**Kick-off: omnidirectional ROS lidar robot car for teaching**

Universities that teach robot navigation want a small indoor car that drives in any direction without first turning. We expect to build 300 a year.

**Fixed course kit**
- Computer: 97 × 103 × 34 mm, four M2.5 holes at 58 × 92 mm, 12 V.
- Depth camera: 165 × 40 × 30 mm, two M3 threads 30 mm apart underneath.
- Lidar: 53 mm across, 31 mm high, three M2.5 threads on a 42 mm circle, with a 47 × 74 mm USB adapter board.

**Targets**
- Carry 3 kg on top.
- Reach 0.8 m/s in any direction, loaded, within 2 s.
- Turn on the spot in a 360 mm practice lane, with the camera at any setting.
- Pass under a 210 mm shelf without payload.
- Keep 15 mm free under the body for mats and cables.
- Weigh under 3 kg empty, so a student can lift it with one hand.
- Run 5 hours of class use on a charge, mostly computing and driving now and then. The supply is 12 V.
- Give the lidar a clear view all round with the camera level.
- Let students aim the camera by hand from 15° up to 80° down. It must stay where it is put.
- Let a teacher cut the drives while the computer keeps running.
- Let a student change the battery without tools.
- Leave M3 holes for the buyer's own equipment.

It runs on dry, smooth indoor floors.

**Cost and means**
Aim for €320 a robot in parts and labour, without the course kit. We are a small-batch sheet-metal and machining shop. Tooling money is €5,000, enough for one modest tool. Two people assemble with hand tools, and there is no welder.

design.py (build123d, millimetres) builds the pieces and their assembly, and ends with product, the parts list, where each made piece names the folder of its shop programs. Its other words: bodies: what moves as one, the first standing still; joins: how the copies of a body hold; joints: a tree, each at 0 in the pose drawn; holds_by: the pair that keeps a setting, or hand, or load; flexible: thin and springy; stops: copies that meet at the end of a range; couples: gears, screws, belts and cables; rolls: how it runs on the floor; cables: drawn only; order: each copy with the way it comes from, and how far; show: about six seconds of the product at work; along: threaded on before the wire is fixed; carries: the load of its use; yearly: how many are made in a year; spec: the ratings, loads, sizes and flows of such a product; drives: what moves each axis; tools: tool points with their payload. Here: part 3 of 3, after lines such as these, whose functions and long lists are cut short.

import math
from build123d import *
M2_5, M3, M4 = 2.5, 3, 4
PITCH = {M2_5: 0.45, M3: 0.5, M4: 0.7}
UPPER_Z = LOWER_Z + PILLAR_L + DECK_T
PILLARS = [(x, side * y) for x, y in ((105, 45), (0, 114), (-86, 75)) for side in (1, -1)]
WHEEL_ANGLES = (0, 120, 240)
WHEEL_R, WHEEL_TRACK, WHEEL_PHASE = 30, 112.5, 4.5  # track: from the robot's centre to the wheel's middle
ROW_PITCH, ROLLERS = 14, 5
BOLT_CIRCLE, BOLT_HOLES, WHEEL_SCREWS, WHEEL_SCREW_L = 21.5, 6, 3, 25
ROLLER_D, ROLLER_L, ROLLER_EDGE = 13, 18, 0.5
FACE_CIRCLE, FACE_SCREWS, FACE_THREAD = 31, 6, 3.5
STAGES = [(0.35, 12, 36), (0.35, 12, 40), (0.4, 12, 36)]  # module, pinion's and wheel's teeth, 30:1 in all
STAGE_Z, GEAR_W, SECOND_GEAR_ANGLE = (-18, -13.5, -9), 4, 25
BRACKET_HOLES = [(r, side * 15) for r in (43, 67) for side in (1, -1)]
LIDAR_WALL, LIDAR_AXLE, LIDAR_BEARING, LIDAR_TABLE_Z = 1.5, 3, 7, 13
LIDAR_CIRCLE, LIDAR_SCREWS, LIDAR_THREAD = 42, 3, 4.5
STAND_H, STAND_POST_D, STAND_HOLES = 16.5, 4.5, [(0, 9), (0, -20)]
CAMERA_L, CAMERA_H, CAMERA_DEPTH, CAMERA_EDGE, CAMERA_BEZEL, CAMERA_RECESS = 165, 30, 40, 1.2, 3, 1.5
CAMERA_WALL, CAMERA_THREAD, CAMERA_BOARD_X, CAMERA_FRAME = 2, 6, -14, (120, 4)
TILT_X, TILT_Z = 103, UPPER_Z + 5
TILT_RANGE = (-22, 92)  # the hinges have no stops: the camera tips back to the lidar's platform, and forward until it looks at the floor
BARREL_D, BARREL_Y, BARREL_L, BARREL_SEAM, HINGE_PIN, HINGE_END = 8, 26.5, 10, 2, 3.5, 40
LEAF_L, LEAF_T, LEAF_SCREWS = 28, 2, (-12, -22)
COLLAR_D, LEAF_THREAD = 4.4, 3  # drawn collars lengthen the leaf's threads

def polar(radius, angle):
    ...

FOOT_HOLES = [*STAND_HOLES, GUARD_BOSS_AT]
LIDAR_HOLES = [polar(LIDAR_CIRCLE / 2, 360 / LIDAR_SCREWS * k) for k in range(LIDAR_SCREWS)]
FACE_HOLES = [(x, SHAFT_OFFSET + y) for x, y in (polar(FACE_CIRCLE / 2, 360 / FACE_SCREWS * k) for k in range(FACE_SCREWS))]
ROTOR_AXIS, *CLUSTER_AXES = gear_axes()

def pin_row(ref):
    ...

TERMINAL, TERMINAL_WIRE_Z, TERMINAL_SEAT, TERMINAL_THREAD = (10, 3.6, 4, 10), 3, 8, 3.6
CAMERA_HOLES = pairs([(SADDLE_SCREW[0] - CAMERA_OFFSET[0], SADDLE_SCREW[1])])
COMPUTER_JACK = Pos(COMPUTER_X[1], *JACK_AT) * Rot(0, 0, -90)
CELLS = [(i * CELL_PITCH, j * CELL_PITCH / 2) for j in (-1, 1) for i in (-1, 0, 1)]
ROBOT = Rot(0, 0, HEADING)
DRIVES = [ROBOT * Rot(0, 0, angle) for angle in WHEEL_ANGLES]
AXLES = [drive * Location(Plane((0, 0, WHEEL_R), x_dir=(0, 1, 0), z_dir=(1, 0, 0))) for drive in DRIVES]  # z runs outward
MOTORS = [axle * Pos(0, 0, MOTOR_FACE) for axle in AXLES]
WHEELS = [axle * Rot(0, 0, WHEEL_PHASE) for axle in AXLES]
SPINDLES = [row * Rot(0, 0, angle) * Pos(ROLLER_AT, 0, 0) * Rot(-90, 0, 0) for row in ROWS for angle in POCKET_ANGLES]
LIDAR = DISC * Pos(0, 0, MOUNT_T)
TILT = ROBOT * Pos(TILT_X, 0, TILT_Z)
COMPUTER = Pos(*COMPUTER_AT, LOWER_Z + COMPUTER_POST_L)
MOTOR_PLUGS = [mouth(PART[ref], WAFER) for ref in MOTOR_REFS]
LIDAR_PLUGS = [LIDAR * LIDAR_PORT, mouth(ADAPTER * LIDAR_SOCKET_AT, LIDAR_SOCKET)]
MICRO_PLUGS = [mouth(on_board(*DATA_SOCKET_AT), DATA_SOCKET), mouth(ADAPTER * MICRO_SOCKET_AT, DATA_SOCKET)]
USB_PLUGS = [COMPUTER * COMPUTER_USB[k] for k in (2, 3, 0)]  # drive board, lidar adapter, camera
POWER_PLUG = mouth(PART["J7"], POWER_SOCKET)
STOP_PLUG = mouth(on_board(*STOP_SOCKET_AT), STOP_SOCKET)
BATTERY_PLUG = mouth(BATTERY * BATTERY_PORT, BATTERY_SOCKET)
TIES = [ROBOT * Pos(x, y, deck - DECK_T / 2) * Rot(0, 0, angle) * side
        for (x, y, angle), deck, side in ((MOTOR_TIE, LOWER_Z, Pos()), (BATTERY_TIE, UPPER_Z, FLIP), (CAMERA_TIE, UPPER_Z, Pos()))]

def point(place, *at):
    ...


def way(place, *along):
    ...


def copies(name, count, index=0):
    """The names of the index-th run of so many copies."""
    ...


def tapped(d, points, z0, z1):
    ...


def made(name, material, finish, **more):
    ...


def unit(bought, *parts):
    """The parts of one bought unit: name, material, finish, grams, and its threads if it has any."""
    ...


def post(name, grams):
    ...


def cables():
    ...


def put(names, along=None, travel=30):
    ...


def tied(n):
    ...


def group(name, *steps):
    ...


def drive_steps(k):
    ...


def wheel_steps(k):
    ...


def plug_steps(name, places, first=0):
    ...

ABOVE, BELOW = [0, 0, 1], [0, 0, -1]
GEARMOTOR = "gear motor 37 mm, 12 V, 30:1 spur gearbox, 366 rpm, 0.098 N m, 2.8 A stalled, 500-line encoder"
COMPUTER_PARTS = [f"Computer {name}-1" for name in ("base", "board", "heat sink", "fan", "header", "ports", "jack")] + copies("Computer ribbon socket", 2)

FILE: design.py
BATTERY_PARTS = ["Battery tray-1", "Battery lid-1", "Battery protection board-1", "Battery socket-1", "Battery charge socket-1", *copies("Battery cell", len(CELLS)), *copies("Battery cell holder", 2)]
LIDAR_PARTS = [f"Lidar {name}-1" for name in ("base", "housing", "hood", "board", "stator", "rotor")] + copies("Lidar bearing", 2)
CAMERA_PARTS = ["Camera shell-1", "Camera window-1", "Camera board-1", "Camera frame-1", "Camera projector-1", *copies("Camera lens", 2), *copies("Camera vent", 2)]
HEADER_PINS = copies("Header pin", len(pin_row("J9")))
SOLDERED = [["Terminal block-1", *copies("Terminal screw", 2)], *[[name] for name in copies("Motor socket", 3)], ["CAN socket-1"], ["Gamepad socket-1"], ["Power socket-1"], ["Data socket-1"],
            ["Main switch-1", "Main switch slider-1"], ["Stop socket-1"], [*HEADER_PINS, "Header strip-1"], ["Bluetooth socket-1"], ["Display socket-1"]]
PLUGGED = [*zip(copies("Encoder plug", 3) + copies("Motor plug", 3), copies("Encoder socket", 3) + copies("Motor socket", 3)),
           *zip(copies("Lidar plug", 2), ("Lidar base-1", "Adapter board-1")), *zip(copies("Micro plug", 2), ("Data socket-1", "Adapter shield-1")), *[(name, "Computer ports-1") for name in copies("USB plug", 3)],
           ("Power plug-1", "Power socket-1"), ("Stop plug-1", "Stop socket-1"), ("Barrel plug-1", "Computer jack-1"), ("Battery plug-1", "Battery socket-1"),
           ("Bluetooth module-1", "Bluetooth socket-1"), ("Display board-1", "Display socket-1")]
SCREWS = {"ISO7045 M3x5": ("Motor screw", "Disc screw"), "ISO7045 M3x6": ("Bracket screw", "Lidar post screw"), "ISO7045 M3x8": ("Pillar screw", "Camera screw"),
          "ISO7045 M2.5x6": ("Lidar screw", "Saddle screw", "Board screw"), "ISO7045 M2.5x12": ("Computer screw",), "TAPPING 2.2x9.5": ("Stand screw", "Adapter screw"),
          "ISO4762 M2.5x5": ("Arm screw",), "ISO4762 M2.5x6": ("Computer post screw",), "ISO4762 M2.5x25": ("Wheel screw",), "ISO4762 M3x5": ("Hinge screw",), "ISO4026 M4x5": ("Set screw",),
          "ISO4032 M3": ("Spacer nut",), "CLINCH M3": ("Bracket nut",), "ISO2338 2.5x24": ("Roller pin",), "ISO2338 2x14": ("Row dowel",)}
WHEEL_NAMES = [f"wheel {k + 1}" for k in range(len(WHEELS))]
GEAR_NAMES = [("second gear", "Second cluster gear", CLUSTER_AXES[1]), ("first gear", "First cluster gear", CLUSTER_AXES[0]), ("rotor", "Motor rotor", ROTOR_AXIS)]


def wheel_body(k):
    counts = {"Wheel hub": 1, "Output shaft": 1, "Row spacer": 1, "Set screw": 2, "Wheel plate": 2, "Inner plate": 2, "Row dowel": 1, "Wheel screw": WHEEL_SCREWS,
              "Roller pin": 2 * ROLLERS, "Arm screw": 2 * ROLLERS}
    return [name for piece, count in counts.items() for name in copies(piece, count, k)]


def gear_train(k):
    drivers = [(WHEEL_NAMES[k], "Output shaft"), *[(f"{joint} {k + 1}", piece) for joint, piece, _ in GEAR_NAMES]]
    return [{"follows": follows, "drive": drive, "ratio": -teeth[2] / teeth[1], "between": [f"{pinion}-{k + 1}", f"{wheel}-{k + 1}"], "unit": True}
            for (drive, wheel), (follows, pinion), teeth in zip(drivers, drivers[1:], STAGES[::-1])]


def sideways(distance):
    """The robot goes so many mm to its left: the front wheel rolls straight, the rear ones turn back at half its speed and slip on their rollers."""
    move = {"roll": distance}
    for k, angle in enumerate(WHEEL_ANGLES[1:], 1):
        rim, axial = polar(distance, angle)
        move[WHEEL_NAMES[k]] = round(-math.degrees(rim / WHEEL_R), 1)
        move.update({f"roller {2 * ROLLERS * k + n + 1}": round(math.degrees(axial / (ROLLERS * ROLLER_D))) for n in range(2 * ROLLERS)})
    return move


product = {
    "name": "Omnidirectional ROS lidar robot car",
    "yearly": 300,
    "pieces": {
        **made("Lower deck", "aluminium 5052-H32", "aluminium"),
        **made("Upper deck", "aluminium 5052-H32", "aluminium"),
        **made("Pillar", "aluminium 6061-T6", "chrome"),
        **made("Motor bracket", "structural steel S355", "black paint"),
        **made("Wheel hub", "aluminium 6061-T6", "black anodised"),
        **made("Wheel plate", "aluminium 6061-T6", "aluminium"),
        **made("Inner plate", "aluminium 5052-H32", "aluminium"),
        **made("Row spacer", "aluminium 6061-T6", "aluminium"),
        **made("Roller core", "brass C360", "brass"),
        **made("Roller tyre", "rubber NR", "black rubber"),
        **made("Lidar platform", "aluminium 5052-H32", "black anodised"),
        **made("Lidar disc", "aluminium 5052-H32", "black anodised"),
        **made("Adapter stand", "PA12", "black plastic"),
        **made("Camera saddle", "aluminium 6061-T6", "black anodised"),
        **made("Drive board", "FR4", "#1d4a2c plastic"),
        **{name: {"bought": size} for size, names in SCREWS.items() for name in names},
        **post("Lidar post", 3), **post("Board post", 1), **post("Disc spacer", 1.2), **post("Computer post", 1.5),
        **unit(GEARMOTOR,
               ("Gearbox case", "steel", "zinc steel", 42, tapped(M3, FACE_HOLES, 0, -FACE_THREAD)), ("Output bush", "sintered bronze", "bronze", 1.6),
               ("Output shaft", "steel", "steel", 10), ("First cluster gear", "steel", "steel", 4), ("Second cluster gear", "steel", "steel", 5),
               ("Motor can", "steel", "zinc steel", 34), ("Motor magnet", "ferrite", "dark grey plastic", 10), ("Motor rotor", "steel and copper", "copper", 36),
               ("Encoder board", "FR4", "green plastic", 2.5), ("Encoder cap", "ABS", "black plastic", 3.2), ("Encoder socket", "PA66", "white plastic", 0.7)),

        **unit("single-board computer, Jetson class, 9 to 19 V, 7 to 15 W, with heat sink, fan and base",
               ("Computer base", "PC-ABS", "black plastic", 22), ("Computer board", "FR4", "#17191a plastic", 54),
               ("Computer heat sink", "aluminium", "black paint", 42), ("Computer fan", "PBT", "black plastic", 8), ("Computer header", "PBT", "dark grey plastic", 6),
               ("Computer ribbon socket", "LCP", "dark grey plastic", 0.8), ("Computer ports", "steel", "nickel", 16), ("Computer jack", "steel", "nickel", 2)),
        **unit("lithium-ion battery pack 3S2P, 11.1 V 6 Ah, 12 A, with protection board, thermistor, XT30 outlet and charging socket",
               ("Battery tray", "ABS", "black plastic", 17), ("Battery lid", "ABS", "black plastic", 16), ("Battery cell", "lithium-ion", "#3a78b5 plastic", 44),
               ("Battery cell holder", "ABS", "black plastic", 5), ("Battery protection board", "FR4", "green plastic", 5),
               ("Battery socket", "PA66 and brass", "black plastic", 1), ("Battery charge socket", "PA66 and brass", "black plastic", 1.5)),
        **unit("self-adhesive hook-and-loop tape 15 x 30, both halves", ("Battery tape", "nylon", "black fabric", 0.35)),
        "Battery ribbon": {"bought": "self-adhesive pull ribbon 20 x 72, polyester", "material": "polyester", "finish": "black fabric", "grams": 0.5, "flexible": True},
        **unit("time-of-flight lidar, N10 class, 360 degrees, 25 m, 5 V 1 W, with brushless motor, index encoder and three M2.5 brass inserts",
               ("Lidar base", "PC-ABS", "black plastic", 18, tapped(M2_5, LIDAR_HOLES, 0, LIDAR_THREAD)), ("Lidar housing", "PC-ABS", "black plastic", 6),
               ("Lidar hood", "infrared-clear PC", "#0c0c0e plastic", 4), ("Lidar board", "FR4", "green plastic", 6), ("Lidar stator", "steel and copper", "copper", 4.5),
               ("Lidar rotor", "PC, steel and glass", "dark grey plastic", 17), ("Lidar bearing", "steel", "steel", 0.4)),
        **unit("lidar serial-to-USB adapter board, 5 V 0.2 W",
               ("Adapter board", "FR4", "black plastic", 15), ("Adapter shield", "steel", "zinc steel", 0.3)),
        **unit("depth camera, Astra class, USB 5 V 2.4 W, with two M3 brass inserts",
               ("Camera shell", "ABS", "#1e1f20 plastic", 70, tapped(M3, CAMERA_HOLES, -CAMERA_H / 2, CAMERA_THREAD - CAMERA_H / 2)), ("Camera window", "acrylic", "#121416 plastic", 8),
               ("Camera board", "FR4", "#14261a plastic", 18), ("Camera frame", "zinc", "black paint", 68), ("Camera lens", "glass", "#2b3035 plastic", 4),
               ("Camera projector", "glass", "#2b3035 plastic", 4), ("Camera vent", "stainless steel", "stainless steel", 0.7)),
        **{name: part for hand, side in (("Left", 1), ("Right", -1)) for name, part in unit(
            f"torque hinge 8 mm, {hand.lower()}, 0.2 N m",
            (f"{hand} hinge leaf", "steel", "blackened steel", 6, tapped(M3, [(x, side * (BARREL_Y + BARREL_L / 2)) for x in LEAF_SCREWS], UPPER_Z - TILT_Z, UPPER_Z - TILT_Z + LEAF_THREAD)),
            (f"{hand} hinge shaft", "steel", "blackened steel", 3)).items()},
        **unit("terminal block, 2 poles, pcb 5.00 mm, 2.5 mm2, 300 V, 16 A",
               ("Terminal block", "PA66 and brass", "#2478c2 plastic", 1.2, tapped(M2_5, pin_row("J1"), TERMINAL_SEAT, TERMINAL_WIRE_Z + 1.9)),
               ("Terminal screw", "steel", "zinc steel", 0.2, [{"male": True, "d": M2_5, "pitch": PITCH[M2_5], "from": [0, 0, TERMINAL_SEAT], "to": [0, 0, TERMINAL_SEAT - TERMINAL_THREAD]}])),
        **unit("wire-to-board socket, 6 ways, 2 mm, side entry, 3 A", ("Motor socket", "PA66 and brass", "white plastic", 0.7)),
        **unit("wire-to-board socket, 6 ways, 2 mm, side entry, for signals", ("CAN socket", "PA66 and brass", "white plastic", 0.7)),
        **unit("USB-A socket, side entry, with two shell stakes", ("Gamepad socket", "steel", "nickel", 1.8)),
        **unit("wire-to-board socket, JST VH, 2 ways, 3.96 mm, side entry, 10 A", ("Power socket", "PA66 and brass", "white plastic", 0.8)),
        **unit("USB micro-B socket, surface mounted", ("Data socket", "steel", "nickel", 0.3)),
        **unit("wire-to-board socket, 2 ways, 2.5 mm, side entry, 3 A", ("Outlet socket", "PA66 and brass", "light grey plastic", 0.4)),
        **unit("slide switch SPDT, 9 x 7, 30 V 0.3 A", ("Main switch", "PA66 and brass", "black plastic", 0.8), ("Main switch slider", "POM", "#c0281e plastic", 0.1)),
        **unit("latching stop button, 16 mm hole, 30 mm head, turned to release, normally closed, 30 V 1 A",
               ("Stop button", "PA66 and brass", "black plastic", 14), ("Stop head", "PA66", "#c0281e plastic", 6)),
        **unit("ring nut of the stop button", ("Stop nut", "PA66", "black plastic", 1)),
        **unit("wire-to-board socket, 2 ways, 2 mm, side entry, surface mounted, 1 A", ("Stop socket", "PA66 and brass", "white plastic", 0.2)),
        **unit("plug of the stop button's lead, 2 ways, 2 mm, keyed, 1 A", ("Stop plug", "PA66 and brass", "white plastic", 0.1)),
        **unit("pin header, male 1x12, 2.54 mm pitch", ("Header strip", "PBT", "black plastic", 0.3), ("Header pin", "brass", "tin", 0.04)),
        **unit("module socket, 6 ways, 2.54 mm pitch, with round solder tails", ("Bluetooth socket", "PBT and bronze", "black plastic", 0.3), ("Display socket", "PBT and bronze", "black plastic", 0.3)),
        **unit("Bluetooth serial module, 5 V 0.15 W", ("Bluetooth module", "FR4", "#4a6f96 plastic", 3.5)),
        **unit("OLED display module 0.96 inch, SPI, 3.3 V 0.06 W", ("Display board", "FR4", "#1d3d66 plastic", 2), ("Display glass", "glass", "#2a2c30 plastic", 1.6)),
        **unit("plug of the six-way flat motor lead, board end, 2 mm, keyed, 3 A, AWG 22", ("Motor plug", "PA66 and brass", "white plastic", 0.5)),
        **unit("plug of the six-way flat motor lead, motor end, 2 mm, keyed, 3 A, AWG 22", ("Encoder plug", "PA66 and brass", "black plastic", 0.5)),
        **unit("plug of the four-way flat lidar lead, 1.25 mm, keyed, 1 A", ("Lidar plug", "PA66 and brass", "black plastic", 0.1)),
        **unit("USB plug, micro-B, moulded on its cable, 2 A", ("Micro plug", "PVC and steel", "black plastic", 1.5)),
        **unit("USB plug, USB-A, moulded on its cable, 2 A", ("USB plug", "PVC and steel", "black plastic", 4)),
        **unit("plug of the computer's supply lead, 2 ways, 3.96 mm, keyed, 10 A", ("Power plug", "PA66 and brass", "white plastic", 0.6)),
        **unit("plug of the battery lead, XT30, keyed, 15 A", ("Battery plug", "PA66 and brass", "black plastic", 1)),
        "Cable tie": {"bought": "cable tie 2.5 x 100, nylon, 80 N", "material": "pa66", "finish": "black plastic", "grams": 0.15, "flexible": True},
        **unit("barrel plug 5.5 x 2.5, moulded on its cable, 5 A", ("Barrel plug", "PVC and brass", "black plastic", 3)),
    },
    "bodies": {
        "chassis": ["Lower deck-1"],
        **{name: wheel_body(k) for k, name in enumerate(WHEEL_NAMES)},
        **{f"{joint} {k + 1}": [f"{piece}-{k + 1}"] for k in range(len(MOTORS)) for joint, piece, _ in GEAR_NAMES},
        **{f"roller {n + 1}": [f"Roller core-{n + 1}", f"Roller tyre-{n + 1}"] for n in range(len(SPINDLES))},
        "lidar head": ["Lidar rotor-1", *copies("Lidar bearing", 2)],  # the bearings' inner rings stand still
        "camera": [*CAMERA_PARTS, "Camera saddle-1", "Left hinge shaft-1", "Right hinge shaft-1", *copies("Saddle screw", 4), *copies("Camera screw", 2)],
    },
    "joins": [
        *[[f"Roller tyre-{n + 1}", f"Roller core-{n + 1}", "overmould"] for n in range(len(SPINDLES))],
        *[[parts[0], "Drive board-1", "solder"] for parts in [*SOLDERED, ["Outlet socket-1"]]],
        *[[name, "Drive board-1", "solder"] for name in HEADER_PINS[1:]], *[["Header strip-1", name, "press"] for name in HEADER_PINS],
        *[[plug, seat, "press"] for plug, seat in PLUGGED],  # plugs hold by their contact springs and come out by hand
        ["Stop button-1", "Upper deck-1", "press"], ["Stop nut-1", "Stop button-1", "press"],  # the ring nut draws the button tight to the deck
        *[[name, f"Motor bracket-{k + 1}", "press"] for k in range(len(DRIVES)) for name in copies("Bracket nut", len(BRACKET_HOLES), k)],
        *[[f"Row dowel-{k + 1}", f"Row spacer-{k + 1}", "press"] for k in range(len(WHEELS))],
        *[[name, deck, "tie"] for name, deck in zip(copies("Cable tie", len(TIES)), ("Lower deck-1", "Upper deck-1", "Upper deck-1"))],
        *[[name, "Computer board-1", "solder"] for name in ("Computer header-1", "Computer ports-1", "Computer jack-1", *copies("Computer ribbon socket", 2))],
        # The tape's two halves part at a pull on the ribbon, and the pack slides out between the pillars
        *[[name, other, "glue"] for name in copies("Battery tape", 2) for other in ("Lower deck-1", "Battery tray-1")], ["Battery ribbon-1", "Battery tray-1", "glue"],
        ["Battery lid-1", "Battery tray-1", "glue"], ["Battery socket-1", "Battery lid-1", "glue"], ["Battery charge socket-1", "Battery lid-1", "glue"],
        *[[name, "Battery tray-1", "glue"] for name in copies("Battery cell holder", 2)], ["Battery protection board-1", "Battery cell holder-1", "glue"],
    ],
    "joints": [
        *[{"name": name, "type": "hinge", "on": "chassis", "moves": name, "at": point(axle, 0, 0, WHEEL_TRACK), "axis": way(axle, 0, 0, 1)} for name, axle in zip(WHEEL_NAMES, AXLES)],
        *[{"name": f"{joint} {k + 1}", "type": "hinge", "on": "chassis", "moves": f"{joint} {k + 1}", "at": point(motor, *at, STAGE_Z[1]), "axis": way(motor, 0, 0, 1)}
          for k, motor in enumerate(MOTORS) for joint, _, at in GEAR_NAMES],
        *[{"name": f"roller {n + 1}", "type": "hinge", "on": WHEEL_NAMES[n // (2 * ROLLERS)], "moves": f"roller {n + 1}", "at": point(place, 0, 0, 0), "axis": way(place, 0, 0, 1)}
          for n, place in enumerate(SPINDLES)],
        {"name": "lidar", "type": "hinge", "on": "chassis", "moves": "lidar head", "at": point(LIDAR, 0, 0, LIDAR_TABLE_Z), "axis": ABOVE},
        {"name": "camera tilt", "type": "hinge", "on": "chassis", "moves": "camera", "at": point(TILT, 0, 0, 0), "axis": way(TILT, 0, 1, 0), "range": list(TILT_RANGE),
         "holds_by": ["Left hinge leaf-1", "Left hinge shaft-1"]},  # the right hinge holds alike
    ],
    "stops": [{"joint": "camera tilt", "at": end, "between": ["Camera shell-1", other]} for end, other in zip(TILT_RANGE, ("Lidar platform-1", "Upper deck-1"))],
    "couples": [couple for k in range(len(MOTORS)) for couple in gear_train(k)],
    "drives": [
        # A stalled motor gives 0.026 N m; its 30:1 gearbox has three spur stages, each 86% efficient
        *[{"joint": name, "by": [f"Motor can-{k + 1}", f"Motor rotor-{k + 1}"], "rated": 0.098, "peak": 0.5, "speed": 2196, "brake": False} for k, name in enumerate(WHEEL_NAMES)],
        {"joint": "lidar", "by": ["Lidar stator-1", "Lidar rotor-1"], "rated": 0.002, "peak": 0.005, "speed": 4320, "brake": False},
    ],
    "rolls": {"along": way(ROBOT, 0, 1, 0), "wheels": [[WHEEL_NAMES[0], *copies("Roller tyre", 2 * ROLLERS)]]},
    "tools": [{"on": "Upper deck-1", "at": [0, 0, UPPER_Z], "payload_kg": 3}],  # the load lies round the lidar's mount
    "carries": [{"on": ["Upper deck-1"], "newtons": 30}],
    # Rails
    #   pack 9 to 12.6 V, 11.5 A at most: its keyed plug and two leads to terminal J1, fuse F1 (12 A), MOSFET Q3 against swapped leads, MOSFET Q1 under the main switch SW1
    #   charging 12.6 V, 2 A: from the pack's own charger into its charging socket, through its protection board
    #   motors 12 V, 3 x 2.8 A at most, stalled or reversing: from Q1 through MOSFET Q2, which conducts only while the stop button's contact is closed, so that the button or a pulled plug cuts all three drives; D4 clamps what they feed back
    #   computer 12 V, 2 A: from Q1 through fuse F2 (4 A) and socket J7 to its barrel jack
    #   5 V, 2 A: converter U2, for the Bluetooth module, the outlet J10 and, through fuse F6 (0.5 A), the gamepad socket J6; 3.3 V, 0.3 A: regulator U3, for logic, display and encoders
    #   USB 5 V from the computer: camera 0.5 A, lidar with its adapter 0.3 A
    # Drivers and inputs
    #   wheels 1, 2, 3: MOSFET bridges Q4 to Q7, Q8 to Q11, Q12 to Q15, under gate drivers U9 to U14 with a fixed dead time, drive them through sockets J4, J3, J5, and brake them after a reset
    #   controller U1 reads each bridge's shunt and limits its current, and its timers 3, 2, 4 count the encoders; resettable fuses F3, F4, F5 (0.75 A) open on a lasting stall
    #   each motor lead has motor +, 3.3 V, A, B, ground, motor -; flat leads are drawn round, at their thickness
    #   lidar, its motor and its encoder: own electronics, four-way lead to the adapter, USB lead to the computer
    #   camera and drive board (J8): a USB lead each to the computer; the computer drives its own fan; arrays U7 and U8 guard the USB sockets J8 and J6
    "cables": cables(),
    "order": [
        put("Lower deck-1"),
        put(copies("Computer post", 4), ABOVE), put(copies("Computer post screw", 4), BELOW, 12),
        *[step for k in range(len(DRIVES)) for step in drive_steps(k)],
        tied(1),  # the motor leads come up the centre hole while it is open
        put(COMPUTER_PARTS, ABOVE, 60), put(copies("Computer screw", 4), ABOVE, 45),
        *[step for k in range(len(WHEELS)) for step in wheel_steps(k)],
        put(copies("Battery tape", 2), ABOVE), group("battery", put(BATTERY_PARTS), put("Battery ribbon-1", BELOW)), put("@battery", ABOVE, 60),
        group("top",
              put("Upper deck-1"), put(copies("Pillar", len(PILLARS)), BELOW), put(copies("Pillar screw", len(PILLARS), 1), ABOVE, 12),
              tied(2),  # the battery's lead goes with the top, and is tied to it on the bench
              put(["Stop button-1", "Stop head-1"], ABOVE), put("Stop nut-1", BELOW, 40),
              group("camera", put("Camera saddle-1"), put(CAMERA_PARTS, ABOVE), put(copies("Camera screw", 2), BELOW, 12),
                    put(["Left hinge leaf-1", "Left hinge shaft-1"], BELOW), put(["Right hinge leaf-1", "Right hinge shaft-1"], BELOW), put(copies("Saddle screw", 4), BELOW, 10)),
              put("@camera", ABOVE), put(copies("Hinge screw", 4), BELOW, 60),
              put("Adapter stand-1", ABOVE), put(copies("Stand screw", len(FOOT_HOLES)), BELOW, 65), put(["Adapter board-1", "Adapter shield-1"], ABOVE), put(copies("Adapter screw", len(STAND_HOLES)), ABOVE, 15),
              put(copies("Lidar post", 4), ABOVE), put(copies("Lidar post screw", 4), BELOW, 60),
              group("platform", put("Lidar platform-1"), put(copies("Disc spacer", 4), ABOVE, 10), put(copies("Spacer nut", 4), BELOW, 10)),
              put("@platform", ABOVE), put(copies("Lidar post screw", 4, 1), ABOVE, 10),
              group("lidar", put("Lidar disc-1"), put(LIDAR_PARTS, ABOVE), put(copies("Lidar screw", LIDAR_SCREWS), BELOW, 10)),
              put("@lidar", ABOVE), put(copies("Disc screw", 4), ABOVE, 10),
              *plug_steps("Lidar plug", LIDAR_PLUGS), put(copies("Board post", 4), ABOVE), put(copies("Board screw", 4), BELOW, 60)),
        # The computer is plugged while the base is open. As the top is lowered, the leads' free ends go straight up through its slots, which no board covers yet.
        *plug_steps("USB plug", USB_PLUGS), *plug_steps("Barrel plug", [COMPUTER * COMPUTER_JACK]),
        put("@top", ABOVE, 60), put(copies("Pillar screw", len(PILLARS)), BELOW, 75), tied(3), *plug_steps("Micro plug", MICRO_PLUGS[1:], 1),
        group("board", put("Drive board-1"), *[put(parts, ABOVE, 15) for parts in SOLDERED], put("Outlet socket-1", BELOW, 10)),
        put("@board", ABOVE), put(copies("Board screw", 4, 1), ABOVE, 10),
        put("Bluetooth module-1", ABOVE, 12), put(["Display board-1", "Display glass-1"], ABOVE, 12),
        {"put": ["Micro plug-1"], "path": [way(MICRO_PLUGS[0], 0, 5, 0), [0, 0, 60]]}, *plug_steps("Power plug", [POWER_PLUG]), *plug_steps("Stop plug", [STOP_PLUG]),
        *plug_steps("Motor plug", MOTOR_PLUGS), *plug_steps("Battery plug", [BATTERY_PLUG]),
    ],
    "show": [
        {"move": {"camera tilt": 60, "lidar": 720}, "seconds": 1},
        {"move": {**sideways(200), "camera tilt": 15, "lidar": 1800}, "seconds": 1.5},
        {"move": {"camera tilt": -12, "lidar": 2520}, "seconds": 1},
        {"move": {**sideways(-200), "lidar": 3960}, "seconds": 2},
        {"move": {**sideways(0), "camera tilt": 0, "lidar": 4680}, "seconds": 1},
    ],
    "spec": {"grams": 2400, "size": [None, None, 183], "volts": 12, "watts": 13.3, "run_hours": 5},
}
